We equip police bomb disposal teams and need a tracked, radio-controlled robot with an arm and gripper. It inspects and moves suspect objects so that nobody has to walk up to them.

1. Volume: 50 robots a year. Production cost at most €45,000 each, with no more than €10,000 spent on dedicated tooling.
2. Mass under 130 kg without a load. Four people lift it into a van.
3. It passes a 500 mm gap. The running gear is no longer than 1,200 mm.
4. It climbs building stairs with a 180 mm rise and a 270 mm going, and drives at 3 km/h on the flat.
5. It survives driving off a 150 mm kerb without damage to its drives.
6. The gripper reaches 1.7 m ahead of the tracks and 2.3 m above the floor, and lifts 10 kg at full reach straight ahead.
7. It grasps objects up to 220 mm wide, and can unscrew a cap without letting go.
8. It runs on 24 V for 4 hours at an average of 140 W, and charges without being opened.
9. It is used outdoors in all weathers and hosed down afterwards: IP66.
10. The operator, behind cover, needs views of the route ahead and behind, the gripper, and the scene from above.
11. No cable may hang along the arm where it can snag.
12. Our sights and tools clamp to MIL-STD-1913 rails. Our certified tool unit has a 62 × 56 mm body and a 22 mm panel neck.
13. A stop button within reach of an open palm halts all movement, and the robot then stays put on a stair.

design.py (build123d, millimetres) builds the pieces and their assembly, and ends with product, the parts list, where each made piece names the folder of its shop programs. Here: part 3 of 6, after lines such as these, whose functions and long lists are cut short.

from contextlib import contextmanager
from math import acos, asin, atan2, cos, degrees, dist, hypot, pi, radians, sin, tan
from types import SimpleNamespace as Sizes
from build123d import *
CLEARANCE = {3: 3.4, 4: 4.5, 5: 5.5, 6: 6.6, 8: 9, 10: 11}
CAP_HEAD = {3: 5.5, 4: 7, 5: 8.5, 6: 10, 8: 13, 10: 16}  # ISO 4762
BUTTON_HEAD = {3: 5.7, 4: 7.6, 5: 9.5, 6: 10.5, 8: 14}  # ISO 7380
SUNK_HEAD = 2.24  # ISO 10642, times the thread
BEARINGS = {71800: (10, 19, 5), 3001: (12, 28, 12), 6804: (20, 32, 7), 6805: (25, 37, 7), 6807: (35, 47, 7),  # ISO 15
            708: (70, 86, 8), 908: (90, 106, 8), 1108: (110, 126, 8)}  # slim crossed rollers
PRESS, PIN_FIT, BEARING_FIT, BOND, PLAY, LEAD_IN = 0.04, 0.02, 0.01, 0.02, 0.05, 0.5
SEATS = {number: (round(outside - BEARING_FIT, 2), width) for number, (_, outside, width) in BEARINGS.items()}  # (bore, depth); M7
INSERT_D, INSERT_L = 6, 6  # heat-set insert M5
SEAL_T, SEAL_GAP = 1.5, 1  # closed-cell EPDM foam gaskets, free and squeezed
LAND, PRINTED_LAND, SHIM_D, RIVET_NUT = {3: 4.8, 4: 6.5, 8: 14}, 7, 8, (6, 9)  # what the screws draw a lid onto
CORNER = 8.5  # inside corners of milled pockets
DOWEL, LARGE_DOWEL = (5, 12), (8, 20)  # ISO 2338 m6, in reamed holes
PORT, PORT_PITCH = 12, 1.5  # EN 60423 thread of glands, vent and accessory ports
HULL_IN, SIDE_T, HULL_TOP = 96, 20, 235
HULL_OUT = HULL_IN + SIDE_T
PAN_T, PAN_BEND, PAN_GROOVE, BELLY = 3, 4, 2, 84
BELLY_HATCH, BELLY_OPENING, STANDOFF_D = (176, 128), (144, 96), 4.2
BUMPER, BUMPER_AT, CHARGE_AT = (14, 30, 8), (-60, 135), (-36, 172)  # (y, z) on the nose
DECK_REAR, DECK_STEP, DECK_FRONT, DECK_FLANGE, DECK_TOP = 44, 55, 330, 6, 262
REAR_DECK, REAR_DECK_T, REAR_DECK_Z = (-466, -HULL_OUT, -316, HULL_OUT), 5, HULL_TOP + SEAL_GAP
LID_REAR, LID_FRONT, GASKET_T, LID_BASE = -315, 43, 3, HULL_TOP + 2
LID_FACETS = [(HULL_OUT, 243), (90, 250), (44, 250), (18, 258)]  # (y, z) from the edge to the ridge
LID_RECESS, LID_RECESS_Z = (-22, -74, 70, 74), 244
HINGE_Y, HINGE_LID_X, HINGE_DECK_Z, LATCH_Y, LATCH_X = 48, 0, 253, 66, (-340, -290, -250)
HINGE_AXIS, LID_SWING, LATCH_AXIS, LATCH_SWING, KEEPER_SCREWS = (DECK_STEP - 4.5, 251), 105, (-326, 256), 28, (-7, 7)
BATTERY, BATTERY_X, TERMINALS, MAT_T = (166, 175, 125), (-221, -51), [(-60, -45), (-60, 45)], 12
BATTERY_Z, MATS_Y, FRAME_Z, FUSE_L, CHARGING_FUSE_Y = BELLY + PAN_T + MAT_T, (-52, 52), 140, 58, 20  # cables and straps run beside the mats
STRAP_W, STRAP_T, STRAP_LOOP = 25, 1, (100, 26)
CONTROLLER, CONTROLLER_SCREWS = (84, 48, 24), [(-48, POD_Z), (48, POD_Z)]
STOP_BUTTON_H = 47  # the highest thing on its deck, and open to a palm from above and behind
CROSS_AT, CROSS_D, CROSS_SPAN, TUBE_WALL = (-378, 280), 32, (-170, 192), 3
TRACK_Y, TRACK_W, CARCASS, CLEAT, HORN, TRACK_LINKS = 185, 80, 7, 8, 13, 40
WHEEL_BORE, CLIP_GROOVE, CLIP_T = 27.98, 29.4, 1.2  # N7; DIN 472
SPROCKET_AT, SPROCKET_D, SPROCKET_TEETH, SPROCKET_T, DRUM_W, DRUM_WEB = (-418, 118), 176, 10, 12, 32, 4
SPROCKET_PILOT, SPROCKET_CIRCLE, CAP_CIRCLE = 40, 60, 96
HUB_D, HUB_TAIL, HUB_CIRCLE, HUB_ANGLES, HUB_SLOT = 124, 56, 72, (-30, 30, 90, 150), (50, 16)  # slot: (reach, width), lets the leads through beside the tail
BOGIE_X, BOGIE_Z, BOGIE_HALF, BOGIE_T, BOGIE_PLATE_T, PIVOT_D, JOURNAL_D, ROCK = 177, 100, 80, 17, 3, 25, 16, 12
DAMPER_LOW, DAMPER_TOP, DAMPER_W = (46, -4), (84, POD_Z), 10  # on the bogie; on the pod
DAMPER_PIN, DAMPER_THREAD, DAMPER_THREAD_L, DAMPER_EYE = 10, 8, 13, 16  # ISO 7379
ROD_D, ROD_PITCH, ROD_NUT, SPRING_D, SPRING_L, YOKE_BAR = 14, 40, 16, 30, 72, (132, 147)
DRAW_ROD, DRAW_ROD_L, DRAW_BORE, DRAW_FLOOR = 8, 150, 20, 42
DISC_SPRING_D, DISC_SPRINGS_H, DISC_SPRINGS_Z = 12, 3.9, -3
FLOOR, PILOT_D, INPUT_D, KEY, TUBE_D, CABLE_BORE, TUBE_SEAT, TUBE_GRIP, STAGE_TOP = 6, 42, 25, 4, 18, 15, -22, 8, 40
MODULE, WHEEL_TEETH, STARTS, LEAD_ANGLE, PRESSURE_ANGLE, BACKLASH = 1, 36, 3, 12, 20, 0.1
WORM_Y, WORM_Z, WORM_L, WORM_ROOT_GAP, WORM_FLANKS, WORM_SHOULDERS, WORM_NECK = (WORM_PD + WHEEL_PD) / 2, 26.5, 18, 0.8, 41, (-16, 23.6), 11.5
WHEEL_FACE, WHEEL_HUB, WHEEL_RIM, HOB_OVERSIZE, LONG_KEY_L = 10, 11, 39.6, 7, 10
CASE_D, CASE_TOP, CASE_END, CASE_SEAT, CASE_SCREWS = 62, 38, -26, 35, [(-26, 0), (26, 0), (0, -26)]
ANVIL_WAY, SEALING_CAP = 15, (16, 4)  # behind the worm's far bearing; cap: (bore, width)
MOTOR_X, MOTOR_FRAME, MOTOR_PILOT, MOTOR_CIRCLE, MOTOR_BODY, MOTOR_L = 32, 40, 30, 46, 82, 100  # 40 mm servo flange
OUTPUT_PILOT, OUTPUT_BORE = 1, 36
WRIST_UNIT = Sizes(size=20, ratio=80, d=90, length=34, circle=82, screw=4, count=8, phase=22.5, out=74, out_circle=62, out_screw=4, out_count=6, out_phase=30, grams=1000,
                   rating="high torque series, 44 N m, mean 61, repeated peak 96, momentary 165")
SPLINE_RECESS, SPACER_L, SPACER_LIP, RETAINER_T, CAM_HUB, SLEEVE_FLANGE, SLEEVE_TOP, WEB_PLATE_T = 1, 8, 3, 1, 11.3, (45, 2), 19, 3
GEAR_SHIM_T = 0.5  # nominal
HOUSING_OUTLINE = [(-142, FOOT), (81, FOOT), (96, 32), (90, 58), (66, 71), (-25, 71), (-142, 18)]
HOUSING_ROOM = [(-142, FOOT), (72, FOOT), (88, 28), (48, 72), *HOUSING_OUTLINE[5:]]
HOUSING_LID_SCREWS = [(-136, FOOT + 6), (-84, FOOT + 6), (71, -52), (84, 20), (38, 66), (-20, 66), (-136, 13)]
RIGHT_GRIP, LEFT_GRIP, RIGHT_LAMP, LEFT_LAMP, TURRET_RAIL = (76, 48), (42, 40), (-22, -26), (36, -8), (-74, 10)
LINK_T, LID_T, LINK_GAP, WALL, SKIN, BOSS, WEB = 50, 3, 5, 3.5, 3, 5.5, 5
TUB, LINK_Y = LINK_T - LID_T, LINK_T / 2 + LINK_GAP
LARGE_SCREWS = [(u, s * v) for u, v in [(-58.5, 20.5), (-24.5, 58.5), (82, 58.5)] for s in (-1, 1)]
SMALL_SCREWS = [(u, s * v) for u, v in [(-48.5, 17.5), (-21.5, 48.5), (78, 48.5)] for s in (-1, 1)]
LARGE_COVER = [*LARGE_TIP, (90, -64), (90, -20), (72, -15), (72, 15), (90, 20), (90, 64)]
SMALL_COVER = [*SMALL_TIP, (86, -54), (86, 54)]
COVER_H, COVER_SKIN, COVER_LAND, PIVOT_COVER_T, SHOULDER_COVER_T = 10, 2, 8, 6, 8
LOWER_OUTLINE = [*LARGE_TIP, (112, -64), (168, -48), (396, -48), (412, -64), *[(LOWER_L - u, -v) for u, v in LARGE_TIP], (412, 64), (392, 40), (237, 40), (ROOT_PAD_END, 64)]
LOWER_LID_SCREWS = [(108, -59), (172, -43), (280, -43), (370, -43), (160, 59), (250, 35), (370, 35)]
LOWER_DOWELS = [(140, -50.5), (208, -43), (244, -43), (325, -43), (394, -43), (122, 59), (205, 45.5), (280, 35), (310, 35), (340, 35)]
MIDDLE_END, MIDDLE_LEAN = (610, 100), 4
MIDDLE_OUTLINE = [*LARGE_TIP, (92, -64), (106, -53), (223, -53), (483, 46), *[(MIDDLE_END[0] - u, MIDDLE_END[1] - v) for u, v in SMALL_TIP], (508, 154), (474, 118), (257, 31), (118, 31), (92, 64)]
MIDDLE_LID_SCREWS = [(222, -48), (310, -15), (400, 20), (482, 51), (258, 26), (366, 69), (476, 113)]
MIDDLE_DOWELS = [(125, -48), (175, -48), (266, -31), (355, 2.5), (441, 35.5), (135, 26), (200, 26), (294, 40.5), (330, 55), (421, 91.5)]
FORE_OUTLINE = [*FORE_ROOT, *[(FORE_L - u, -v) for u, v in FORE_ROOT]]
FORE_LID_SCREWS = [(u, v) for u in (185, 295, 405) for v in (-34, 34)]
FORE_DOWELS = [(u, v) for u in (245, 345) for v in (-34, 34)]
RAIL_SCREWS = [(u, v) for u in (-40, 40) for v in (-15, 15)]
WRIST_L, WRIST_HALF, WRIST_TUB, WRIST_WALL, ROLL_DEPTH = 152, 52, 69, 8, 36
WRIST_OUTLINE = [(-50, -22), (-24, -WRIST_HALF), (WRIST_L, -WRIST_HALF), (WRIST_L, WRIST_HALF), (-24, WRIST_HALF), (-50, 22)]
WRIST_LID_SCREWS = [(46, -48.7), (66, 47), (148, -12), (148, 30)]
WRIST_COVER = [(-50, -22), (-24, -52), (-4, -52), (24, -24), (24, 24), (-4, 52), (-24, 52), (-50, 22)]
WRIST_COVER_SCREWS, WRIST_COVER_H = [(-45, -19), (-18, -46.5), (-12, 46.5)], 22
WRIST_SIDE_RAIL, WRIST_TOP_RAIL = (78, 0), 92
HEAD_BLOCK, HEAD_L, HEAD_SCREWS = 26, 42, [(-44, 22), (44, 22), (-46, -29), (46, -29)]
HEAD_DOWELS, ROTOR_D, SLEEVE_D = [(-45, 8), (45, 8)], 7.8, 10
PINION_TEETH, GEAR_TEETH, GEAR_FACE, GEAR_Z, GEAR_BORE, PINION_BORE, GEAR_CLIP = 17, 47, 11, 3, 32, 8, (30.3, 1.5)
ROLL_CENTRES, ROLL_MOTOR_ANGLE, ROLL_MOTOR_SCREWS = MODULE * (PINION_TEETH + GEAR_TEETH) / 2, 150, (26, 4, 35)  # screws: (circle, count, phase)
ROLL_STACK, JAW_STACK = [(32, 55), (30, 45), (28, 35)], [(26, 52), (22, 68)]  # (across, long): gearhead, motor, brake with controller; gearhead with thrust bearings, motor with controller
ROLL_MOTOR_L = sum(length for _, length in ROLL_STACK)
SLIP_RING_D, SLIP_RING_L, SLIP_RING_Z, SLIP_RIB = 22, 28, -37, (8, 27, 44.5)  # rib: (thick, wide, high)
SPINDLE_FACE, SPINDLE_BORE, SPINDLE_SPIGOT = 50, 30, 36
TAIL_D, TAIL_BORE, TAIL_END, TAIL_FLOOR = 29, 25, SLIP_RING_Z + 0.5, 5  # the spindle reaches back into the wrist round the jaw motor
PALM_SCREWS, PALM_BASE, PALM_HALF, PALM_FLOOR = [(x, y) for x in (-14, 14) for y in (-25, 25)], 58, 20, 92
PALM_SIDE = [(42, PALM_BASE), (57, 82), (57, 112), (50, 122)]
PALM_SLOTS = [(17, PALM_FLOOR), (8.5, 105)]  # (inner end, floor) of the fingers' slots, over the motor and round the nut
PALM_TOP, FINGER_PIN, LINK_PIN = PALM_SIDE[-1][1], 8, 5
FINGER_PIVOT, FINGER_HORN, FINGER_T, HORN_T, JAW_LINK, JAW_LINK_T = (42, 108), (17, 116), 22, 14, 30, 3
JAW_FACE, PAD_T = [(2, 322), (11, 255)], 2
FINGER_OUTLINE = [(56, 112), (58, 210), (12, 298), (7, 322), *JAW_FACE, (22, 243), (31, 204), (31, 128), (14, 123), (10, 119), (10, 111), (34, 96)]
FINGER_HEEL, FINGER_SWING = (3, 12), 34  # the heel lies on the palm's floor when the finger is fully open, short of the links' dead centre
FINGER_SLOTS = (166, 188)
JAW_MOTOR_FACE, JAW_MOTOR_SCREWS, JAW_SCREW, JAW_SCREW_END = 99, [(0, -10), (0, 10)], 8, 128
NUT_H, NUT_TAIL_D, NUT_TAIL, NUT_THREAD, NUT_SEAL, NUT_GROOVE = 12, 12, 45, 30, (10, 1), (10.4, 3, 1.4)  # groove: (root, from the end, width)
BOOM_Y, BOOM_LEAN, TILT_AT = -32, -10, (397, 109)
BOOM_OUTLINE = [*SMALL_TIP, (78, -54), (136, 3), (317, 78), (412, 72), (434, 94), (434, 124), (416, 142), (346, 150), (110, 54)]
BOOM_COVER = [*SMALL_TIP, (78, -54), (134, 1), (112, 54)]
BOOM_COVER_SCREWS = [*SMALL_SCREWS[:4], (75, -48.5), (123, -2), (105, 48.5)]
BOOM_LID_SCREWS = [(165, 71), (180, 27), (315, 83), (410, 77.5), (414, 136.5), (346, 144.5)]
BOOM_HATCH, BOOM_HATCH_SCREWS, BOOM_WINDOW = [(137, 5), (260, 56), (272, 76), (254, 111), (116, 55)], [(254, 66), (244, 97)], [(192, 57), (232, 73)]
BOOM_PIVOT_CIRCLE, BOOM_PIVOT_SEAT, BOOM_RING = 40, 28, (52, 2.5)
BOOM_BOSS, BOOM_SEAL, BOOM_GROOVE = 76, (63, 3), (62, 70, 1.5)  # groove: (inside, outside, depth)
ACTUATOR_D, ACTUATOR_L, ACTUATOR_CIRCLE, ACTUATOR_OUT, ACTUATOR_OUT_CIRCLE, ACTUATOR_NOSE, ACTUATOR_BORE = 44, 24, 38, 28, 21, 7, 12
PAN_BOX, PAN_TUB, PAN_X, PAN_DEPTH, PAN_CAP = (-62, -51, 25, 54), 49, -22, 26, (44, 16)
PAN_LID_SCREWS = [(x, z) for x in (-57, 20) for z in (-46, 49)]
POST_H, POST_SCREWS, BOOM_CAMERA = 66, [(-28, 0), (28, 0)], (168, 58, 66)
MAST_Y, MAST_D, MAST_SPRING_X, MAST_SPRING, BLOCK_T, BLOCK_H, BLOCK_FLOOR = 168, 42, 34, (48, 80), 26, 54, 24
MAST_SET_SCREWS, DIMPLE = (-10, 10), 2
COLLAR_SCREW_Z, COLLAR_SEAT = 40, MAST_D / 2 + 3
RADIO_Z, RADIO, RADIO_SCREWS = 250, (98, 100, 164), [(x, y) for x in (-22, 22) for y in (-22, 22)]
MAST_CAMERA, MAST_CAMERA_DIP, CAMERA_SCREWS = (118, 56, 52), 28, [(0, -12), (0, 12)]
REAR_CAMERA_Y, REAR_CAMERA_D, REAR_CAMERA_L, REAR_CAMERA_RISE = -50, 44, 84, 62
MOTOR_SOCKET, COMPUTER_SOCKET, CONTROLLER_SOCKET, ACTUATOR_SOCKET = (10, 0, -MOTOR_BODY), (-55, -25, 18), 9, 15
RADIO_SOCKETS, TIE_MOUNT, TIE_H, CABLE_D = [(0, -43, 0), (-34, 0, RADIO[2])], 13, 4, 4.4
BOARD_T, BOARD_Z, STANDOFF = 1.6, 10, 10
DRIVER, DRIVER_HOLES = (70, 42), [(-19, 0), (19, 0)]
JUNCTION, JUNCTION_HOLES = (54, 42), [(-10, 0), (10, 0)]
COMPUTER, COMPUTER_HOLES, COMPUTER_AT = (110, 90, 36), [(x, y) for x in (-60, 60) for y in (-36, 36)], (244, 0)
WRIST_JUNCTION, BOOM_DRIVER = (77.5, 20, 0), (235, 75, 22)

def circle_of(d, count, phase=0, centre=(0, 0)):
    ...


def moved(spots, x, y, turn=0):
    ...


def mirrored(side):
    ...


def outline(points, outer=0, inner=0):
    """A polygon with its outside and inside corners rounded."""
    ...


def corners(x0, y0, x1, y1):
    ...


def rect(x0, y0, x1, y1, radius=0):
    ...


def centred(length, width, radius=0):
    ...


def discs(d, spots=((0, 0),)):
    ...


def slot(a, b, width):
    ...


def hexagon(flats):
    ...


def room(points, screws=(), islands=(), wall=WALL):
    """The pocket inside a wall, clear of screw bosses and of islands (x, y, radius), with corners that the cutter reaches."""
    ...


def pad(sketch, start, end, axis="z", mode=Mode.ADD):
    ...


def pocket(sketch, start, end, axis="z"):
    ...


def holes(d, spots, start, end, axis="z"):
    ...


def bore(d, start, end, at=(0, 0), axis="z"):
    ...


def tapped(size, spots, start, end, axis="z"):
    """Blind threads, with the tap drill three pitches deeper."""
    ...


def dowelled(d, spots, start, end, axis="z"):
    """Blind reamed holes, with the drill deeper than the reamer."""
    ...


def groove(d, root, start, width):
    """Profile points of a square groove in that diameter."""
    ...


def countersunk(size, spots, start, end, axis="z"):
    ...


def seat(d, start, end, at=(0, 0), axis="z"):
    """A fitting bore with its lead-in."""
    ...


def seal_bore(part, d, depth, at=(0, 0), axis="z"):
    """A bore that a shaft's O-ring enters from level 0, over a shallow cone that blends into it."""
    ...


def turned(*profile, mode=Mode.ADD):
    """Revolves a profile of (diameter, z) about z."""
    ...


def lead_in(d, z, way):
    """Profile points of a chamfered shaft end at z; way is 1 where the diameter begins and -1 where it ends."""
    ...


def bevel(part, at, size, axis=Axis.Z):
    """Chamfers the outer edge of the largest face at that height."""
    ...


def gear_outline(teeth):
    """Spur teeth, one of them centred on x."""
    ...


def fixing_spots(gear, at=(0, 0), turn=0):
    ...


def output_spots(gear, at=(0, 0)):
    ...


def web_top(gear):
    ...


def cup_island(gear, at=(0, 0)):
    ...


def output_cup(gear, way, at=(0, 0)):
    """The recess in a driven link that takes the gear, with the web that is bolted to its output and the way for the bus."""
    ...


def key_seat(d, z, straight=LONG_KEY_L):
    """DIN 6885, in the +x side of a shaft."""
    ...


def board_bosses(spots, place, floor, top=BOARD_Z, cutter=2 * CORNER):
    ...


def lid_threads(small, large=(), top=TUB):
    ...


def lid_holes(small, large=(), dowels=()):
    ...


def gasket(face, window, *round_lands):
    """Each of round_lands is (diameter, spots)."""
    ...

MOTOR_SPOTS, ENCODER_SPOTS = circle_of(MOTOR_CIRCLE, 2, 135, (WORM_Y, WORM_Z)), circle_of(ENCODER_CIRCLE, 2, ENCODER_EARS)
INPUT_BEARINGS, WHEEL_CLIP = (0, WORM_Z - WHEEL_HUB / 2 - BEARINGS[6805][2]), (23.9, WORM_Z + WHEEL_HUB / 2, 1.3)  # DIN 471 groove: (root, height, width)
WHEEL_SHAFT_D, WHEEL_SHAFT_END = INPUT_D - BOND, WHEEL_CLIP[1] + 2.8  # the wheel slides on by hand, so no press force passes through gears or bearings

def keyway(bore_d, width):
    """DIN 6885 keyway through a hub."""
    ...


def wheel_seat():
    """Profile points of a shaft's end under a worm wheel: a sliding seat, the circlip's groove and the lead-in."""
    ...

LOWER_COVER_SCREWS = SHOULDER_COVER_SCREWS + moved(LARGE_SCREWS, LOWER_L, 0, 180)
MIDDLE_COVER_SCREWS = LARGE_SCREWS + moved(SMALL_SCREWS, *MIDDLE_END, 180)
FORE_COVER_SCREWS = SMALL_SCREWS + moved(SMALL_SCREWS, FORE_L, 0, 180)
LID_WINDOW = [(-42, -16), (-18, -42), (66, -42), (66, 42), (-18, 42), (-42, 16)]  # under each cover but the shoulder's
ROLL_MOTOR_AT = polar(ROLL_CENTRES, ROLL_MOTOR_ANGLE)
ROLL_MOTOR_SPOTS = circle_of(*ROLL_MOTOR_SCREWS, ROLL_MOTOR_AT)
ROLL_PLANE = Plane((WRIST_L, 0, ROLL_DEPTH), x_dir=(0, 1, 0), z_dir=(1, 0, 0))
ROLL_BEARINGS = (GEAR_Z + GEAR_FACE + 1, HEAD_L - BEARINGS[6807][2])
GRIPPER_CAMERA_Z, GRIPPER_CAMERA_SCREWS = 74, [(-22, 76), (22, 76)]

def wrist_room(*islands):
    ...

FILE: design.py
def make_wrist_housing():
    (thick, wide, high), rib = SLIP_RIB, WRIST_L + SLIP_RING_Z - 1
    with BuildPart() as part:
        pad(outline(WRIST_OUTLINE, 2), 0, WRIST_TUB - SEAL_GAP)
        bevel(part, 0, 1)
        pocket(wrist_room(), web_top(WRIST_UNIT), WRIST_TUB)
        pocket(wrist_room(cup_island(WRIST_UNIT)), SKIN, web_top(WRIST_UNIT))
        output_cup(WRIST_UNIT, OUTPUT_BORE)
        board_bosses(JUNCTION_HOLES, WRIST_JUNCTION, SKIN)
        lid_threads(WRIST_LID_SCREWS, WRIST_COVER_SCREWS, WRIST_TUB)
        pad(rect(rib - thick, -wide / 2, rib, wide / 2), SKIN, high)  # cradles the slip ring
        bore(SLIP_RING_D, SLIP_RING_Z, SLIP_RING_Z - thick - 2, axis=ROLL_PLANE)
        bore(GEAR_BORE + 1, 0, -WRIST_WALL, axis=ROLL_PLANE)
        bore(12, 0, -WRIST_WALL, ROLL_MOTOR_AT, ROLL_PLANE)
        countersunk(3, ROLL_MOTOR_SPOTS, 0, -WRIST_WALL, ROLL_PLANE)
        tapped(4, HEAD_SCREWS, 0, -6, ROLL_PLANE)
        dowelled(DOWEL[0], HEAD_DOWELS, 0, -DOWEL[1] / 2, ROLL_PLANE)
        holes(3, moved(RAIL_SCREWS, WRIST_TOP_RAIL, ROLL_DEPTH), WRIST_HALF, WRIST_HALF - WALL - 1, "y")
    return part.part


def make_wrist_lid():
    with BuildPart() as part:
        pad(outline(WRIST_OUTLINE, 2), 0, LID_T)
        bore(48, 0, LID_T, (-6, 4))
        lid_holes(WRIST_LID_SCREWS, WRIST_COVER_SCREWS)
        holes(3, moved(RAIL_SCREWS, *WRIST_SIDE_RAIL), 0, LID_T)
    return part.part


def make_wrist_cover():
    with BuildPart() as part:
        pad(outline(WRIST_COVER, 5), SEAL_GAP, WRIST_COVER_H)
        bevel(part, WRIST_COVER_H, 2)
        pocket(room(WRIST_COVER, islands=[(*p, 7) for p in WRIST_COVER_SCREWS], wall=3), 0, WRIST_COVER_H - 3)
        pad(discs(PRINTED_LAND, WRIST_COVER_SCREWS), 0, SEAL_GAP)
        holes(8, WRIST_COVER_SCREWS, COVER_LAND, WRIST_COVER_H)
        holes(CLEARANCE[4], WRIST_COVER_SCREWS, 0, WRIST_COVER_H)
    return part.part


def make_roll_head():
    outer, width = SEATS[6807]
    with BuildPart() as part:
        pad(centred(2 * WRIST_HALF, 2 * ROLL_DEPTH, 4), 0, HEAD_BLOCK)
        bevel(part, HEAD_BLOCK, 1)
        turned((0, HEAD_BLOCK), (68, HEAD_BLOCK), (68, HEAD_L - 1), (66, HEAD_L), (0, HEAD_L))
        bore(MODULE * GEAR_TEETH + 7, 0, ROLL_BEARINGS[0])
        bore(MODULE * PINION_TEETH + 5, 0, ROLL_BEARINGS[0], ROLL_MOTOR_AT)
        bore(outer, ROLL_BEARINGS[0], ROLL_BEARINGS[0] + width)
        seat(outer, HEAD_L, ROLL_BEARINGS[1])
        bore(round(outer) - 3, 0, HEAD_L)
        holes(CLEARANCE[4], HEAD_SCREWS, 0, HEAD_BLOCK)
        holes(8, HEAD_SCREWS, 20, HEAD_BLOCK)
        dowelled(DOWEL[0], HEAD_DOWELS, 0, DOWEL[1] / 2 + 1)
    return part.part


def spindle_blank():
    journal, seat_d, (root, clip), step = BEARINGS[6807][0] + BEARING_FIT, GEAR_BORE - BOND, GEAR_CLIP, ROLL_BEARINGS[0] + 3
    with BuildPart() as part:
        turned((SLEEVE_D, TAIL_END), *lead_in(TAIL_D, TAIL_END, 1), (TAIL_D, -2), *lead_in(seat_d, -2, 1), *groove(seat_d, root, GEAR_Z - clip - 0.1, clip + 0.1), (seat_d, ROLL_BEARINGS[0]),  # DIN 471 groove
               *lead_in(journal, ROLL_BEARINGS[0], 1), (journal, HEAD_L), (journal + 3, HEAD_L), (journal + 3, HEAD_L + 1), *lead_in(68, HEAD_L + 1, 1), (68, SPINDLE_FACE),
               (SPINDLE_SPIGOT - PLAY, SPINDLE_FACE), *lead_in(SPINDLE_SPIGOT - PLAY, SPINDLE_FACE + 3, -1), (SPINDLE_BORE, SPINDLE_FACE + 3), (SPINDLE_BORE, step),
               (TAIL_BORE, step), (TAIL_BORE, TAIL_END + TAIL_FLOOR), (SLEEVE_D, TAIL_END + TAIL_FLOOR))
    return part.part


def make_roll_spindle():
    with BuildPart() as part:
        add(spindle_blank())
        holes(4, moved(PALM_SCREWS, 0, 0, -ROLL_MOTOR_ANGLE), HEAD_L, SPINDLE_FACE)
        key_seat(GEAR_BORE, GEAR_Z + GEAR_FACE / 2, KEY)
    return part.part


def make_roll_gear():
    with BuildPart() as part:
        pad(gear_outline(GEAR_TEETH), -GEAR_FACE / 2, GEAR_FACE / 2)
        pad(discs(BEARINGS[6807][0] + 3), 0, GEAR_FACE / 2 + 1)
        seat(GEAR_BORE, -GEAR_FACE / 2, GEAR_FACE)
        keyway(GEAR_BORE, KEY)
    return part.part


def make_roll_pinion():
    with BuildPart() as part:
        pad(gear_outline(PINION_TEETH), -GEAR_FACE / 2, GEAR_FACE / 2)
        seat(PINION_BORE, -GEAR_FACE / 2, GEAR_FACE)
        keyway(PINION_BORE, 2)
    return part.part


def make_palm():
    with BuildPart() as part:
        pad(discs(78), SPINDLE_FACE, PALM_BASE)
        pad(outline(mirrored(PALM_SIDE)), -PALM_HALF, PALM_HALF, "y")
        for end, floor in PALM_SLOTS:
            pocket([Pos(s * (end + 35), 0) * centred(70, FINGER_T + 0.4, 5.5) for s in (-1, 1)], floor, PALM_TOP)
        seat(SPINDLE_SPIGOT, SPINDLE_FACE, SPINDLE_FACE + 4)
        bore(SPINDLE_BORE, SPINDLE_FACE, JAW_MOTOR_FACE)
        seat(NUT_TAIL_D, PALM_TOP, JAW_MOTOR_FACE)  # guides the nut, so that a load on one finger doesn't bend the screw
        countersunk(3, JAW_MOTOR_SCREWS, PALM_TOP, JAW_MOTOR_FACE)
        holes(CLEARANCE[4], PALM_SCREWS, SPINDLE_FACE, PALM_BASE)
        holes(FINGER_PIN - PIN_FIT, mirrored([FINGER_PIVOT]), -PALM_HALF, PALM_HALF, "y")
        bore(12, 0, PALM_HALF, (0, GRIPPER_CAMERA_Z), "y")
        tapped(3, GRIPPER_CAMERA_SCREWS, PALM_HALF, PALM_HALF - 7, "y")
    return part.part


def make_finger():
    heel = moved([(x, PALM_FLOOR - FINGER_PIVOT[1]) for x in FINGER_HEEL], *FINGER_PIVOT, FINGER_SWING)
    with BuildPart() as part:
        pad(outline(FINGER_OUTLINE + heel, 1.5, 4.5), -FINGER_T / 2, FINGER_T / 2)
        for s in (-1, 1):
            pocket(outline([(0, 90), (30, 90), (30, 116), (36, 126), (36, 146), (26, 156), (0, 156)], 4.5), s * HORN_T / 2, s * FINGER_T / 2)  # room for the links
        pocket([slot((40, z), (49, z + 5), 9) for z in FINGER_SLOTS], -FINGER_T / 2, FINGER_T / 2)
        bore(FINGER_PIN + PLAY, -FINGER_T / 2, FINGER_T / 2, FINGER_PIVOT)
        bore(LINK_PIN + PLAY, -FINGER_T / 2, FINGER_T / 2, FINGER_HORN)
    return part.part


def make_finger_pad():
    with BuildPart() as part:
        pad(rect(2, -FINGER_T / 2 + 1, dist(*JAW_FACE) - 2, FINGER_T / 2 - 1, 2), 0, PAD_T)
    return part.part


def make_jaw_link():
    with BuildPart() as part:
        pad(slot((0, 0), (0, JAW_LINK), 11), -JAW_LINK_T / 2, JAW_LINK_T / 2)
        holes(LINK_PIN - PIN_FIT, [(0, 0), (0, JAW_LINK)], -JAW_LINK_T / 2, JAW_LINK_T / 2)
    return part.part


def nut_blank():
    """Blind, and sealed in the palm, so that the screw runs in its grease."""
    tail, span, half = NUT_TAIL_D - PLAY, 2 * FINGER_HORN[0] + NUT_H + 2, NUT_H / 2
    root, start, width = NUT_GROOVE
    with BuildPart() as part:
        turned((0, -NUT_TAIL), *lead_in(tail, -NUT_TAIL, 1), *groove(tail, root, start - NUT_TAIL, width), (tail, -half), (span, -half), (span, half), (0, half))
        tapped(JAW_SCREW, [(0, 0)], -NUT_TAIL, NUT_THREAD - NUT_TAIL)
    return part.part


def make_jaw_nut():
    with BuildPart() as part:
        add(nut_blank())
        pad(centred(60, HORN_T), -NUT_TAIL, NUT_H, mode=Mode.INTERSECT)
        holes(LINK_PIN + PLAY, mirrored([(FINGER_HORN[0], 0)]), -HORN_T / 2, HORN_T / 2, "y")
    return part.part


def camera_seat(rise, dip):
    """The face that a camera stands on: so far above its mount's foot, dipped forward."""
    return Plane(Pos(0, 0, rise) * Rot(Y=dip))


MAST_CAMERA_SEAT = Plane(Pos(30, 0, 0) * camera_seat(58, MAST_CAMERA_DIP).location)
MAST_MOUNT_SCREWS = [(-10, -21), (-10, 21)]


def camera_table(plane):
    """A tilted table with the camera's two screws beside its post."""
    pad(rect(-24, -19, 14, 19, 3), 0, -6, plane)
    pocket(centred(120, 60), 0, 40, plane)
    holes(CLEARANCE[4], CAMERA_SCREWS, 0, -6, plane)


# Camera boom

PAN_PLANE = Plane((PAN_X, PAN_BOX[3] - WALL, PAN_DEPTH), x_dir=(1, 0, 0), z_dir=(0, 1, 0))
BOOM_BOARD_Z = BOARD_Z + SKIN


def make_boom():
    outer, width = SEATS[6805]
    with BuildPart() as part:
        pad(outline(BOOM_OUTLINE, 4, CORNER), SKIN, TUB - SEAL_GAP)
        bevel(part, SKIN, 1.5)
        pocket(room(BOOM_OUTLINE, BOOM_LID_SCREWS + BOOM_COVER_SCREWS), FLOOR, TUB)
        pad(discs(BOOM_BOSS), 0, SKIN)
        pocket(discs(BOOM_GROOVE[1]) - discs(BOOM_GROOVE[0]), 0, BOOM_GROOVE[2])  # its greased O-ring runs on the pivot cover
        pad(discs(PILOT_D - PLAY), FLOOR, FLOOR + 9)
        pad(discs(PILOT_D - 1), FLOOR, SLEEVE_TOP)
        seat(outer, 0, width)
        bore(outer, INPUT_BEARINGS[1], TUB)
        bore(round(outer) - 3, 0, TUB)
        holes(4, CASE_SCREWS, 0, FLOOR)
        board_bosses(DRIVER_HOLES, BOOM_DRIVER, FLOOR, BOOM_BOARD_Z)
        lid_threads(BOOM_LID_SCREWS, BOOM_COVER_SCREWS)
    return part.part


def make_boom_lid():
    with BuildPart() as part:
        pad(outline(BOOM_OUTLINE, 4, CORNER), 0, LID_T)
        pocket(outline(LID_WINDOW, 8), 0, LID_T)
        pocket(slot(*BOOM_WINDOW, 26), 0, LID_T)  # over the driver board
        holes(3, BOOM_HATCH_SCREWS, 0, LID_T)
        seal_bore(part, ACTUATOR_OUT, LID_T, TILT_AT)
        lid_holes(BOOM_LID_SCREWS + circle_of(ACTUATOR_CIRCLE, 4, 45, TILT_AT), BOOM_COVER_SCREWS)
    return part.part


def make_boom_hatch():
    with BuildPart() as part:
        pad(outline(BOOM_HATCH, 4), 0, LID_T)
        lid_holes(BOOM_HATCH_SCREWS + BOOM_LID_SCREWS[:2])
    return part.part


def boom_pivot_blank():
    back = BOOM_Y + LINK_T / 2
    with BuildPart() as part:
        turned((CABLE_BORE + 4, back - 4), (48, back - 4), (48, back), (BOOM_PIVOT_SEAT - PLAY, back), (BOOM_PIVOT_SEAT - PLAY, 0), (WHEEL_SHAFT_D, 0), *wheel_seat(),
               (TUBE_D - PLAY, WHEEL_SHAFT_END), *lead_in(TUBE_D - PLAY, STAGE_TOP, -1), (CABLE_BORE + 1, STAGE_TOP), (CABLE_BORE, STAGE_TOP - LEAD_IN), (CABLE_BORE, back - 2))
    return part.part


def make_boom_pivot():
    with BuildPart() as part:
        add(boom_pivot_blank())
        holes(4, circle_of(BOOM_PIVOT_CIRCLE, 4, 45 + BOOM_LEAN - MIDDLE_LEAN), -12, 0)
        key_seat(INPUT_D, WORM_Z)
    return part.part


def make_pan_housing():
    with BuildPart() as part:
        pad(rect(*PAN_BOX, 4), 0, PAN_TUB - SEAL_GAP)
        bevel(part, 0, 1.5)
        pocket(room(corners(*PAN_BOX), PAN_LID_SCREWS), SKIN, PAN_TUB)
        bore(ACTUATOR_BORE, 0, SKIN)
        holes(CLEARANCE[3], circle_of(ACTUATOR_OUT_CIRCLE, 4, 45), 0, SKIN)
        seal_bore(part, ACTUATOR_OUT, WALL, axis=PAN_PLANE)
        holes(CLEARANCE[3], circle_of(ACTUATOR_CIRCLE, 4, 45), 0, WALL, PAN_PLANE)
        lid_threads(PAN_LID_SCREWS, top=PAN_TUB)
    return part.part


def make_pan_lid():
    with BuildPart() as part:
        pad(rect(*PAN_BOX, 4), 0, LID_T)
        lid_holes(PAN_LID_SCREWS)
    return part.part


def make_pan_cap():
    d, height = PAN_CAP
    with BuildPart() as part:  # takes the knocks when the boom is laid down
        turned((d - 8, 0), (d, 0), (d, height - 2), (d - 4, height), (0, height), (0, height - 3), (d - 8, height - 3))
    return part.part


def post_blank():
    with BuildPart() as part:
        turned((ACTUATOR_BORE, 0), (44, 0), (48, 2), (48, POST_H - 5), (64, POST_H - 5), (64, POST_H), (42, POST_H), (42, SKIN), (ACTUATOR_BORE, SKIN))
    return part.part


def make_camera_post():
    with BuildPart() as part:
        add(post_blank())
        holes(CLEARANCE[3], circle_of(ACTUATOR_OUT_CIRCLE, 4, 45), 0, SKIN)
        holes(CLEARANCE[3], POST_SCREWS, POST_H - 5, POST_H)
    return part.part


# Gaskets of the arm's lids and covers

def link_gasket(points, small, large=(), dowels=()):
    return gasket(outline(points, 4, CORNER), room(points, [*small, *large, *dowels]), (LAND[3], small), (LAND[4], large), (DOWEL[0], dowels))


def cover_gasket(points, screws):
    return gasket(outline(points, 5, 5), room(points, islands=[(*p, 7) for p in screws]), (PRINTED_LAND, screws))


def make_turret_lid_gasket():
    return gasket(outline(HOUSING_OUTLINE, 4), room(HOUSING_ROOM, HOUSING_LID_SCREWS), (LAND[3], HOUSING_LID_SCREWS), (LAND[8], [RIGHT_GRIP]))


def make_lower_arm_lid_gasket():
    return link_gasket(LOWER_OUTLINE, LOWER_LID_SCREWS, LOWER_COVER_SCREWS, LOWER_DOWELS)


def make_middle_arm_lid_gasket():
    return link_gasket(MIDDLE_OUTLINE, MIDDLE_LID_SCREWS, MIDDLE_COVER_SCREWS, MIDDLE_DOWELS)


def make_forearm_lid_gasket():
    return link_gasket(FORE_OUTLINE, FORE_LID_SCREWS, FORE_COVER_SCREWS, FORE_DOWELS)


def make_boom_lid_gasket():
    return link_gasket(BOOM_OUTLINE, BOOM_LID_SCREWS, BOOM_COVER_SCREWS)


def make_pan_lid_gasket():
    return link_gasket(corners(*PAN_BOX), PAN_LID_SCREWS)


def make_wrist_lid_gasket():
    return gasket(outline(WRIST_OUTLINE, 2), wrist_room(), (LAND[3], WRIST_LID_SCREWS), (LAND[4], WRIST_COVER_SCREWS))


def make_elbow_cover_gasket():
    return cover_gasket(LARGE_COVER, LARGE_SCREWS)


def make_forearm_cover_gasket():
    return cover_gasket(SMALL_COVER, SMALL_SCREWS)


def make_boom_cover_gasket():
    return cover_gasket(BOOM_COVER, BOOM_COVER_SCREWS)


def make_wrist_cover_gasket():
    return cover_gasket(WRIST_COVER, WRIST_COVER_SCREWS)


# Mast

MAST_TUBE = (MAST_SPRING[1] + BLOCK_FLOOR, RADIO_Z - 6)


def make_mast_foot():
    top, reach = MAST_SPRING[0], MAST_SPRING_X + 21
    with BuildPart() as part:
        pad(outline(mirrored([(12, -26), (21.5, -14), (21.5, top - BLOCK_T), (reach, top - BLOCK_T), (reach, top)]), 0, 5.5), -21, 21, "y")
        pad(slot((-MAST_SPRING_X, 0), (MAST_SPRING_X, 0), 42), -30, top, mode=Mode.INTERSECT)
        seat(CROSS_D + 0.1, -21, 21, axis="y")
        countersunk(6, mirrored([(MAST_SPRING_X, 0)]), top - BLOCK_T, top)
        holes(5, [(0, y) for y in MAST_SET_SCREWS], -30, 0)
    return part.part


def make_spring_block():
    with BuildPart() as part:
        pad(slot((-MAST_SPRING_X + 4, 0), (MAST_SPRING_X - 4, 0), 52), 0, BLOCK_T)
        bevel(part, BLOCK_T, 1)
        pad(discs(MAST_D + 7), BLOCK_T, BLOCK_H)
        seat(MAST_D + 0.1, BLOCK_H, BLOCK_FLOOR)
        countersunk(6, mirrored([(MAST_SPRING_X, 0)]), BLOCK_T, 0)
        for s in (-1, 1):
            bore(CLEARANCE[4], 0, s * MAST_D, (0, COLLAR_SCREW_Z), "y")
            bore(9, s * COLLAR_SEAT, s * MAST_D, (0, COLLAR_SCREW_Z), "y")
    return part.part


def make_mast_tube():
    with BuildPart() as part:
        pad(discs(MAST_D), *MAST_TUBE)
        bore(MAST_D - 2 * TUBE_WALL, *MAST_TUBE)
        bore(4, -MAST_D, MAST_D, (0, MAST_SPRING[1] + COLLAR_SCREW_Z), "y")
    return part.part


def flange_blank():
    with BuildPart() as part:
        turned((MAST_D + 1.1, -22), (MAST_D + 7, -22), (MAST_D + 7, -6), (72, -6), (72, 0), (24, 0), (24, -6), (MAST_D + 0.1, -6), (MAST_D + 0.1, -21.5))
    return part.part


def make_mast_flange():
    with BuildPart() as part:
        add(flange_blank())
        holes(CLEARANCE[4], RADIO_SCREWS, -6, 0)
    return part.part


def make_mast_camera_mount():
    with BuildPart() as part:
        pad(rect(-16, -27, 20, 27, 4), 0, 6)
        pad(outline([(-12, 5), (20, 5), (40, 46), (40, 54), (8, 70)]), -7, 7, "y")
        camera_table(MAST_CAMERA_SEAT)
        holes(9, CAMERA_SCREWS, -6, -80, MAST_CAMERA_SEAT)  # way for screws and driver
        holes(CLEARANCE[4], MAST_MOUNT_SCREWS, 0, 6)
    return part.part


def make_rear_camera_clamp():
    with BuildPart() as part:
        pad(discs(CROSS_D + 12), -15, 15, "y")
        pad(centred(24, 24), 0, REAR_CAMERA_RISE)
        pad(discs(REAR_CAMERA_D + 12, [(0, REAR_CAMERA_RISE)]), -15, 15, "x")
        pad(discs(2 * INSERT_D), -CROSS_D / 2 - 7, 0, "x")
        pad(discs(2 * INSERT_D), REAR_CAMERA_RISE, REAR_CAMERA_RISE + REAR_CAMERA_D / 2 + 7)
        bore(CROSS_D + 0.3, -15, 15, axis="y")
        bore(REAR_CAMERA_D + 0.3, -15, 15, (0, REAR_CAMERA_RISE), "x")
        bore(INSERT_D, -30, 0, axis="x")
        bore(INSERT_D, REAR_CAMERA_RISE, REAR_CAMERA_RISE + 30)
    return part.part



def make_screw(kind, size, length):
    with BuildPart() as part:
        if kind == "Cap":
            top, head = size, [(size, 0), (CAP_HEAD[size], 0), (CAP_HEAD[size], size)]
        elif kind == "Button":
            top, head = 0.55 * size, [(size, 0), (BUTTON_HEAD[size], 0), (0.9 * BUTTON_HEAD[size], 0.22 * size), (0.8 * size, 0.55 * size)]
        elif kind == "Countersunk":
            top, head = 0, [(size, -(SUNK_HEAD - 1) * size / 2), (SUNK_HEAD * size, 0)]
        else:
            top, head = 0, [(size, 0)]
        turned((0, -length), (size, -length), *head, (0, top))
        pocket(hexagon({"Cap": 0.8, "Set": 0.5}.get(kind, 0.62) * size), top, top - 0.45 * size)
    return part.part


def make_ring(inside, outside, height, start=0):
    with BuildPart() as part:
        turned((inside, start), (outside, start), (outside, start + height), (inside, start + height))
    return part.part

def make_circlip(groove, thickness=CLIP_T):
    with BuildPart() as part:  # DIN 471
        pad([discs(groove + 4.4, [(-0.8, 0)]), discs(4.4, [(groove / 2 + 2, s * 3.2) for s in (-1, 1)])], 0, thickness)
        pocket([discs(groove), rect(0, -1, groove, 1)], 0, thickness)
        holes(2, [(groove / 2 + 2, s * 3.2) for s in (-1, 1)], 0, thickness)
    return part.part


def make_retaining_ring(gear):
    seat_d = BEARINGS[gear.bearing][1]
    with BuildPart() as part:
        pad(discs(seat_d + 2), 0, RETAINER_T)
        pocket([discs(seat_d - 4), rect(0, -5, seat_d, 5)], 0, RETAINER_T)
    return part.part


def make_gear_shim(gear):
    return make_ring(gear.out + 2 * PLAY, gear.out + 4, GEAR_SHIM_T)


def make_wheel_circlip():
    lugs = [(CLIP_GROOVE / 2 - 3.4, s * 4.4) for s in (-1, 1)]
    with BuildPart() as part:  # DIN 472
        pad(discs(CLIP_GROOVE), 0, CLIP_T)
        pocket([discs(CLIP_GROOVE - 4.8, [(0.5, 0)]), rect(0, -2.5, CLIP_GROOVE, 2.5)], 0, CLIP_T)
        pad(discs(4.4, lugs), 0, CLIP_T)
        holes(2, lugs, 0, CLIP_T)
    return part.part


def make_o_ring(inside, cord):
    with BuildPart() as part:
        Torus((inside + cord) / 2, cord / 2)
    return part.part


def make_inner_ring(number):
    inside, outside, width = BEARINGS[number]
    return make_ring(inside, inside + 0.32 * (outside - inside), width)


def make_outer_ring(number):
    inside, outside, width = BEARINGS[number]
    race, land = inside + 0.32 * (outside - inside) + 0.1, outside - 0.32 * (outside - inside)
    with BuildPart() as part:
        turned((race, 0.3), (land, 0.3), (land, 0), (outside, 0), (outside, width), (land, width), (land, width - 0.3), (race, width - 0.3))
    return part.part


def make_nut(size, flats, height):
    with BuildPart() as part:
        pad(hexagon(flats), 0, height)
        bore(size, 0, height)
    return part.part


def make_pin(d, length):
    with BuildPart() as part:
        turned((0, 0), *lead_in(d, 0, 1), *lead_in(d, length, -1), (0, length))
    return part.part


def make_key():
    with BuildPart() as part:
        pad(slot((0, -2), (0, 2), KEY), 0, KEY, "x")
    return part.part


def make_long_key():
    with BuildPart() as part:
        pad(centred(KEY, LONG_KEY_L), 0, KEY, "x")
    return part.part


def make_draw_nut():
    with BuildPart() as part:
        add(make_nut(DRAW_ROD, 13, 6.8))
        turned((DRAW_ROD, 6.8), (12.2, 6.8), (10.4, 9.2), (DRAW_ROD, 9.2))
    return part.part


def make_draw_rod():
    with BuildPart() as part:
        turned((0, -DRAW_ROD_L), *lead_in(DRAW_ROD, -DRAW_ROD_L, 1), (DRAW_ROD, 0), (0, 0))
    return part.part


def make_shoulder_screw():
    pin, top = DAMPER_PIN - 0.03, DAMPER_W + 7
    with BuildPart() as part:  # ISO 7379
        turned((0, -DAMPER_THREAD_L), (DAMPER_THREAD, -DAMPER_THREAD_L), (DAMPER_THREAD, 0), (pin, 0), (pin, DAMPER_W), (DAMPER_EYE, DAMPER_W), (DAMPER_EYE, top), (0, top))
        pocket(hexagon(5), top - 4, top)
    return part.part


def make_standoff():
    with BuildPart() as part:
        turned((0, 0), (STANDOFF_D, 0), (STANDOFF_D, STANDOFF), (3, STANDOFF), (3, 3), (0, 3))
    return part.part


def make_rivet_nut():
    shank, head = RIVET_NUT
    with BuildPart() as part:
        turned((4, -SEAL_GAP), (head, -SEAL_GAP), (head, 0), (shank, 0), (shank, PAN_T), (shank + 2, PAN_T), (shank + 2, PAN_T + 1), (shank, PAN_T + 1.5), (shank, 12), (0, 12), (0, 10), (4, 10))
    return part.part


def make_gland():
    with BuildPart() as part:
        turned((0, -8), (12, -8), (12, 5.5), (16.7, 5.5), (16.7, 16), (12, 22), (0, 22))
        pad(hexagon(15), 0, 3.5)
        bore(7, -8, 8)
        bore(CABLE_D, 8, 22)  # the seal, drawn tight
    return part.part


def make_vent():
    with BuildPart() as part:
        turned((0, -8), (12, -8), (12, 4), (15, 4), (15, 7), (0, 7))
        pad(hexagon(16), 0, 3)
    return part.part


def make_port_cap():
    with BuildPart() as part:
        turned((0, -8), (PORT, -8), (PORT, 0), (17, 0), (17, 3), (15, 3), (15, 5), (18, 5), (18, 14), (15, 16), (0, 16))
        holes(2, circle_of(19, 10), 5, 16)
    return part.part


def make_charging_socket():
    with BuildPart() as part:
        turned((0, -18), (22, -18), (22, 0), (30, 0), (30, 3), (26, 3), (26, 16), (23, 18), (0, 18))
    return part.part


def make_bumper():
    with BuildPart() as part:
        pad(centred(*BUMPER[:2], 3), 0, BUMPER[2])
        bevel(part, BUMPER[2], 1.5)
    return part.part


def make_tube_plug():
    with BuildPart() as part:
        turned((22, -12), (CROSS_D - 2 * TUBE_WALL + 0.08, -12), (CROSS_D - 2 * TUBE_WALL + 0.08, 0), (CROSS_D, 0), (CROSS_D, 2), (CROSS_D - 4, 3), (0, 3), (0, 0), (22, 0))
    return part.part


def make_sealing_cap():
    across, width = SEALING_CAP[0] + PRESS, SEALING_CAP[1]
    with BuildPart() as part:
        turned((0, 0), (across, 0), *lead_in(across, width, -1), (across - 3, width), (across - 3, 1.5), (0, 1.5))
    return part.part


def make_tie_mount():
    with BuildPart() as part:
        pad(centred(TIE_MOUNT, TIE_MOUNT), 0, 1)
        pad(centred(9, 5), 1, TIE_H)
        pocket(centred(4, 5), 1, TIE_H - 1.2)
    return part.part


def make_reducer_housing(unit):
    with BuildPart() as part:
        turned((31, -7), (unit.out + 0.1, -7), (unit.out + 0.1, 2 - unit.length), *lead_in(unit.d, 2 - unit.length, 1), (unit.d, 0), (CASE_D, 0), (CASE_D, -1), (PILOT_D - PLAY, -1),
               *lead_in(PILOT_D - PLAY, 2 * FLOOR, -1), (31, 2 * FLOOR))
        holes(unit.screw, fixing_spots(unit), 0, -12)
    return part.part


def make_reducer_output(unit):
    top = TUBE_SEAT + TUBE_GRIP
    with BuildPart() as part:
        turned((OUTPUT_BORE, -unit.length), (unit.out - PLAY, -unit.length), (unit.out - PLAY, -7.1), (unit.out - 4, -7.1), (unit.out - 4, top), (TUBE_D, top), (TUBE_D, TUBE_SEAT), (OUTPUT_BORE, TUBE_SEAT))
        holes(unit.out_screw, output_spots(unit), -unit.length, 13 - unit.length)
    return part.part


def make_wave_generator(unit):
    cam, low, shoulder = unit.out - 4.2, TUBE_SEAT + TUBE_GRIP + 0.2, WORM_Z - WHEEL_HUB / 2
    with BuildPart() as part:
        turned((TUBE_D + 1, low), (cam, low), (cam, -7.1), (30.9, -7.1), (30.9, shoulder), (WHEEL_SHAFT_D, shoulder), *wheel_seat(), (TUBE_D + 1, WHEEL_SHAFT_END))
        pad(slot((0, WORM_Z - 2), (0, WORM_Z + 2), KEY), INPUT_D / 2 - 2, INPUT_D / 2 + 1.5, "x")
    return part.part


def make_circular_spline(gear):
    (across, width), (pilot, length), inside = gear.spline, gear.pilot, gear.cup[0]
    face = SPLINE_RECESS - width
    with BuildPart() as part:
        turned((inside, face - length), *lead_in(pilot - BOND, face - length, 1), (pilot - BOND, face), (across - BOND, face), (across - BOND, SPLINE_RECESS), (inside, SPLINE_RECESS))
        holes(CLEARANCE[gear.screw], fixing_spots(gear), face, SPLINE_RECESS)
    return part.part


def make_flexspline(gear):
    (cup, depth), (boss, spigot, thickness) = gear.cup, gear.boss
    with BuildPart() as part:
        turned((spigot, -depth), (boss, -depth), (boss, 1 - depth), (cup - 0.2, 1 - depth), (cup - 0.2, -1), (cup - 2, -1), (cup - 2, 2 - depth), (boss, 2 - depth), (boss, thickness - depth), (spigot, thickness - depth))
        holes(CLEARANCE[gear.out_screw], output_spots(gear), -depth, thickness - depth)
    return part.part


def make_cup_wave_generator(gear):
    cam, width = gear.cup[0] - 2.2, gear.spline[1]
    with BuildPart() as part:
        turned((INPUT_D, -CAM_HUB), (INPUT_D + 12, -CAM_HUB), (INPUT_D + 12, -width), (cam, -width), (cam, -1), (INPUT_D + 3, -1), (INPUT_D + 3, 0), (INPUT_D, 0))
        keyway(INPUT_D, KEY)
    return part.part


def motor_flange():
    pad(centred(MOTOR_FRAME, MOTOR_FRAME, 2), -5, 0)
    turned((16, 0), (MOTOR_PILOT - PLAY, 0), (MOTOR_PILOT - PLAY, 2.4), (16, 2.4))
    holes(CLEARANCE[4], circle_of(MOTOR_CIRCLE, 4, 45), -5, 0)
    bore(8.1, -20, 0)


def make_servo_motor():
    with BuildPart() as part:
        pad(centred(MOTOR_FRAME, MOTOR_FRAME), -MOTOR_BODY, -5)
        chamfer(part.edges().filter_by(Axis.Z), 13)
        pad(discs(22, [(-7, 0)]), -MOTOR_L, -MOTOR_BODY)
        pocket(rect(MOTOR_SOCKET[0] - 3.5, -9.5, MOTOR_SOCKET[0] + 3.5, 9.5), -MOTOR_BODY, 6 - MOTOR_BODY)  # Micro-Fit 2x6
        motor_flange()
    return part.part


def make_boom_gearmotor():
    with BuildPart() as part:
        pad(discs(32), -MOTOR_L, -5)
        pocket(centred(7, 19), -MOTOR_L, 6 - MOTOR_L)  # Micro-Fit 2x6
        motor_flange()
    return part.part


def make_motor_shaft():
    with BuildPart() as part:
        pad(discs(8), -20, 2.2)
        pad(centred(7, 2.9), 2.2, 6)
    return part.part


def make_encoder():
    with BuildPart() as part:
        pad(discs(PILOT_D - PLAY), CASE_TOP - 3, STAGE_TOP)
        pad(slot(*ENCODER_SPOTS, 7), CASE_TOP, STAGE_TOP)
        bore(28.1, 0, STAGE_TOP)  # its lip seal runs on the ring
        holes(CLEARANCE[3], ENCODER_SPOTS, CASE_TOP, STAGE_TOP)
    return part.part


HUB_FACE = TRACK_Y - SPROCKET_T / 2 - DRUM_WEB - HULL_OUT
HUB_END = -SIDE_T - 34


def make_hub_drive():
    with BuildPart() as part:
        turned((0, HUB_END), *lead_in(HUB_TAIL - PLAY, HUB_END, 1), (HUB_TAIL - PLAY, 0), (HUB_D, 0), (HUB_D, HUB_FACE - 8), (HUB_D - 10, HUB_FACE - 3), (76.1, HUB_FACE - 3), (76.1, HUB_FACE - 20), (0, HUB_FACE - 20))
        holes(6, circle_of(HUB_CIRCLE, 6, 30), 0, 14)
    return part.part


def make_hub_flange():
    end = HUB_FACE + SPROCKET_T + 2 * DRUM_WEB
    with BuildPart() as part:
        turned((0, HUB_FACE - 20), (76, HUB_FACE - 20), (76, HUB_FACE), (SPROCKET_PILOT - PLAY, HUB_FACE), *lead_in(SPROCKET_PILOT - PLAY, end, -1), (0, end))
        holes(6, circle_of(SPROCKET_CIRCLE, 6), HUB_FACE, HUB_FACE - 14)
    return part.part


def damper_length(rock):
    return dist(moved([DAMPER_LOW], 0, 0, rock)[0], (BOGIE_X - DAMPER_TOP[0], DAMPER_TOP[1] - BOGIE_Z))


def damper_eye(x):
    pad(discs(DAMPER_EYE - 1, [(x, 0)]), 0.1 - DAMPER_W / 2, DAMPER_W / 2 - 0.1)
    bore(DAMPER_PIN + PLAY, -DAMPER_W, DAMPER_W, (x, 0))


def make_damper():
    with BuildPart() as part:
        pad(discs(7), 4, 14, "x")
        pad(discs(15), 14, 52, "x")
        damper_eye(0)
        bore(10.1, 26 + damper_length(ROCK) - damper_length(0), 30 + damper_length(-ROCK) - damper_length(0), axis="x")
        bore(5.1, 30, 52, axis="x")
    return part.part


def make_damper_rod():
    with BuildPart() as part:
        pad(discs(10), 26, 30, "x")
        pad(discs(5), 30, damper_length(0) - 4, "x")
        damper_eye(damper_length(0))
    return part.part


def coils(outside, inside, length, count, groove):
    pitch = length / count
    return [(inside, 0), *[p for k in range(count) for p in ((outside - 2 * groove, k * pitch), (outside, (k + 0.25) * pitch), (outside, (k + 0.75) * pitch))], (outside - 2 * groove, length), (inside, length)]


def make_die_spring():
    with BuildPart() as part:
        turned(*coils(SPRING_D, SPRING_D / 2, SPRING_L, 10, 2.5))
    return part.part


def make_disc_springs():
    with BuildPart() as part:
        turned(*coils(DISC_SPRING_D, 5.2, DISC_SPRINGS_H, 3, 0.4))
    return part.part


def make_mast_spring():
    length = MAST_SPRING[1] - MAST_SPRING[0]
    with BuildPart() as part:
        turned(*coils(36, 0, length, 6, 1.5))
        bore(6, 0, 12)
        bore(6, length, length - 12)
    return part.part


def make_battery():
    with BuildPart() as part:
        pad(centred(*BATTERY[:2], 5), 0, BATTERY[2] - 3)
        pad(discs(14, TERMINALS), BATTERY[2] - 3, BATTERY[2])
        pad(discs(5, TERMINALS), BATTERY[2], BATTERY[2] + 8)
    return part.part


def make_battery_strap():
    """Sewn round the battery, with a loop on top that takes a hand."""
    half, top, (span, rise) = BATTERY[0] / 2, BATTERY[2] - 3, STRAP_LOOP
    start = 4 - half
    loop = [(start, top), (start + span, top), (start + span - 8, top + rise), (start + 8, top + rise)]
    with BuildPart() as part:
        pad(outline(loop, 3), -STRAP_W / 2, STRAP_W / 2, "y")
        pocket(offset(outline(loop, 3), -STRAP_T, mode=Mode.PRIVATE), -STRAP_W / 2, STRAP_W / 2, "y")
        pad(rect(-half - STRAP_T, -STRAP_T, half + STRAP_T, top + STRAP_T, 0.9), -STRAP_W / 2, STRAP_W / 2, "y")
        pocket(rect(-half, 0, half, top), -STRAP_W / 2, STRAP_W / 2, "y")
    return part.part


def make_main_fuse():
    with BuildPart() as part:
        pad(slot((0, 0), (14, 0), 12), 0, 1)
        pad(rect(10, -10, FUSE_L, 10, 3), -3, 10)
        bore(5.3, 0, 1)
    return part.part


def make_charging_fuse():
    with BuildPart() as part:  # its lug lies on the main fuse's
        pad([slot((0, 0), (0, CHARGING_FUSE_Y), 12), slot((0, CHARGING_FUSE_Y), (14, CHARGING_FUSE_Y), 12)], 1, 2)
        pad(rect(10, CHARGING_FUSE_Y - 7, FUSE_L - 14, CHARGING_FUSE_Y + 7, 3), -3, 10)
        bore(5.3, 1, 2)
    return part.part


def make_lid_hinge():
    with BuildPart() as part:
        pad(rect(-10, HINGE_AXIS[1] - 3, 10, HINGE_DECK_Z + 6), DECK_STEP - 3, DECK_STEP, "x")
        for s in (-1, 1):
            pad(discs(7.6, [HINGE_AXIS]), s * 5, s * 10, "y")
            pad(discs(4, [HINGE_AXIS]), s * 10, s * 15, "y")
        bore(CLEARANCE[4], DECK_STEP - 3, DECK_STEP, (0, HINGE_DECK_Z), "x")
    return part.part


def make_hinge_leaf():
    reach = DECK_STEP - HINGE_AXIS[0]
    horn = outline(moved([(-4, 0), (3, 0), (reach, 5), (reach, 8), (-4, 8)], *HINGE_AXIS, LID_SWING))
    with BuildPart() as part:
        pad(rect(HINGE_LID_X - 8, -15, HINGE_AXIS[0], 15), LID_RECESS_Z, LID_RECESS_Z + 3)
        for s in (-1, 1):
            pad([discs(8.4, [HINGE_AXIS]), horn], s * 10.1, s * 15, "y")
        bore(4.1, -15, 15, HINGE_AXIS, "y")
        bore(CLEARANCE[4], LID_RECESS_Z, DECK_TOP, (HINGE_LID_X, 0))
    return part.part


def make_lid_latch():
    (x, z), lid = LATCH_AXIS, LID_FACETS[1][1]
    with BuildPart() as part:
        pad(rect(LID_REAR + 1, -13, LATCH_X[2] + 14, 13), lid, lid + 3)
        for s in (-1, 1):
            pad(outline([(x - 5, lid), (LATCH_X[1] + 20, lid), (LATCH_X[1], z + 4), (x - 5, z + 4)]), s * 9, s * 13, "y")
        bore(4.1, -13, 13, LATCH_AXIS, "y")
        holes(CLEARANCE[4], [(u, 0) for u in LATCH_X[1:]], lid, lid + 3)
    return part.part


def make_latch_lever():
    hook = [(-2, -9), (-4.5, -10.3), (-4.5, -11.5), (5, -11.5), (5, -0.5), (100, -0.5), (100, 3), (-3, 3), (-3, -3), (2, -3), (2, -9)]
    with BuildPart() as part:
        pad(outline(moved(hook, *LATCH_AXIS)), -8.8, 8.8, "y")
        pad(discs(4, [LATCH_AXIS]), -13, 13, "y")
        holes(9, [(x, 0) for x in LATCH_X[1:]], LID_BASE, DECK_TOP)
    return part.part


def make_latch_keeper():
    (x, z), deck = LATCH_AXIS, REAR_DECK_Z + REAR_DECK_T
    with BuildPart() as part:
        pad(outline([(x - 20, deck), (x - 5, deck), (x - 5, z - 9), (x, z - 9), (x, z - 6.5), (x - 8, z - 6.5), (x - 8, deck + 3), (x - 20, deck + 3)]), -13, 13, "y")
        holes(CLEARANCE[4], [(LATCH_X[0], y) for y in KEEPER_SCREWS], deck, deck + 3)
    return part.part


def make_stop_button():
    with BuildPart() as part:
        turned((0, -42), (22, -42), (22, 0), (30, 0), (30, 22), (20, 22), (20, STOP_BUTTON_H - 14), (40, STOP_BUTTON_H - 14), (40, STOP_BUTTON_H - 6), (30, STOP_BUTTON_H - 1), (0, STOP_BUTTON_H))
    return part.part


def make_main_switch():
    with BuildPart() as part:
        turned((0, -30), (22, -30), (22, 0), (50, 0), (50, 20), (44, 26), (0, 26))
        pad(centred(46, 12, 4), 26, 46)
    return part.part


def make_tool_circuit_unit():
    with BuildPart() as part:
        pad(centred(62, 56, 5), 0, 22)
        pad(discs(22), -16, 0)
        pad(discs(8, [(x, y) for x in (-22, -10) for y in (-18, -6, 6, 18)]), 22, 34)
        pad(discs(18, [(14, 0)]), 22, 27)
    return part.part


def make_computer_module():
    length, width, height = COMPUTER
    with BuildPart() as part:
        pad(centred(length + 20, width, 3), 0, BOARD_T)
        pad(centred(length, width, 3), BOARD_T, height)
        pocket([rect(-20, y - 2, length, y + 2) for y in range(-36, 37, 8)], height - 6, height)
        pocket(Pos(*COMPUTER_SOCKET[1:]) * centred(10, 7), -length / 2, 6 - length / 2, "x")  # Micro-Fit 2x3
        holes(CLEARANCE[3], COMPUTER_HOLES, 0, BOARD_T)
    return part.part


def make_track_controller():
    length, width, height = CONTROLLER
    with BuildPart() as part:
        pad(centred(length + 22, width, 3), 0, 2)
        pad(centred(length, width, 3), 2, height)
        pocket([Pos(0, -CONTROLLER_SOCKET) * centred(22.4, 9.8), Pos(0, CONTROLLER_SOCKET) * centred(30.8, 9.8)], height - 9, height)  # Mini-Fit 2x5 and 2x7
        holes(CLEARANCE[3], [(x, 0) for x, _ in CONTROLLER_SCREWS], 0, 2)
    return part.part


def stack(sections):
    """Round sections one behind the other, back from z = 0."""
    z = 0
    for d, length in sections:
        pad(discs(d), z, z - length)
        z -= length


def make_roll_gearmotor():
    with BuildPart() as part:
        stack(ROLL_STACK)
        bevel(part, 0, 1.2)
        pad(discs(12 - PLAY), 0, 4)
        bore(PINION_BORE + 0.2, -15, 4)
        holes(3, circle_of(*ROLL_MOTOR_SCREWS), 0, -6)
        pocket(centred(7, 7), -ROLL_MOTOR_L, 6 - ROLL_MOTOR_L)  # Micro-Fit 2x2
    return part.part


def make_roll_motor_shaft():
    start = WRIST_WALL + GEAR_Z
    with BuildPart() as part:
        pad(discs(PINION_BORE - 0.025), -15, start + GEAR_FACE)
        pad(slot((0, start + 2), (0, start + GEAR_FACE - 2), 2), 3, PINION_BORE / 2 + 0.8, "x")
    return part.part


def make_slip_ring():
    with BuildPart() as part:
        turned((0, -SLIP_RING_L), (SLIP_RING_D - 0.1, -SLIP_RING_L), (SLIP_RING_D - 0.1, -1), (ROTOR_D + 0.1, -1), (ROTOR_D + 0.1, -20), (0, -20))
    return part.part


def make_slip_ring_rotor():
    with BuildPart() as part:
        pad(discs(ROTOR_D), -20, 6)
    return part.part


def make_jaw_gearmotor():
    with BuildPart() as part:
        stack(JAW_STACK)
        bore(JAW_SCREW + 0.1, -15, 0)
        holes(3, JAW_MOTOR_SCREWS, 0, -8)
    return part.part


def make_jaw_screw():
    with BuildPart() as part:
        pad(discs(JAW_SCREW), -15, JAW_SCREW_END - JAW_MOTOR_FACE)
    return part.part
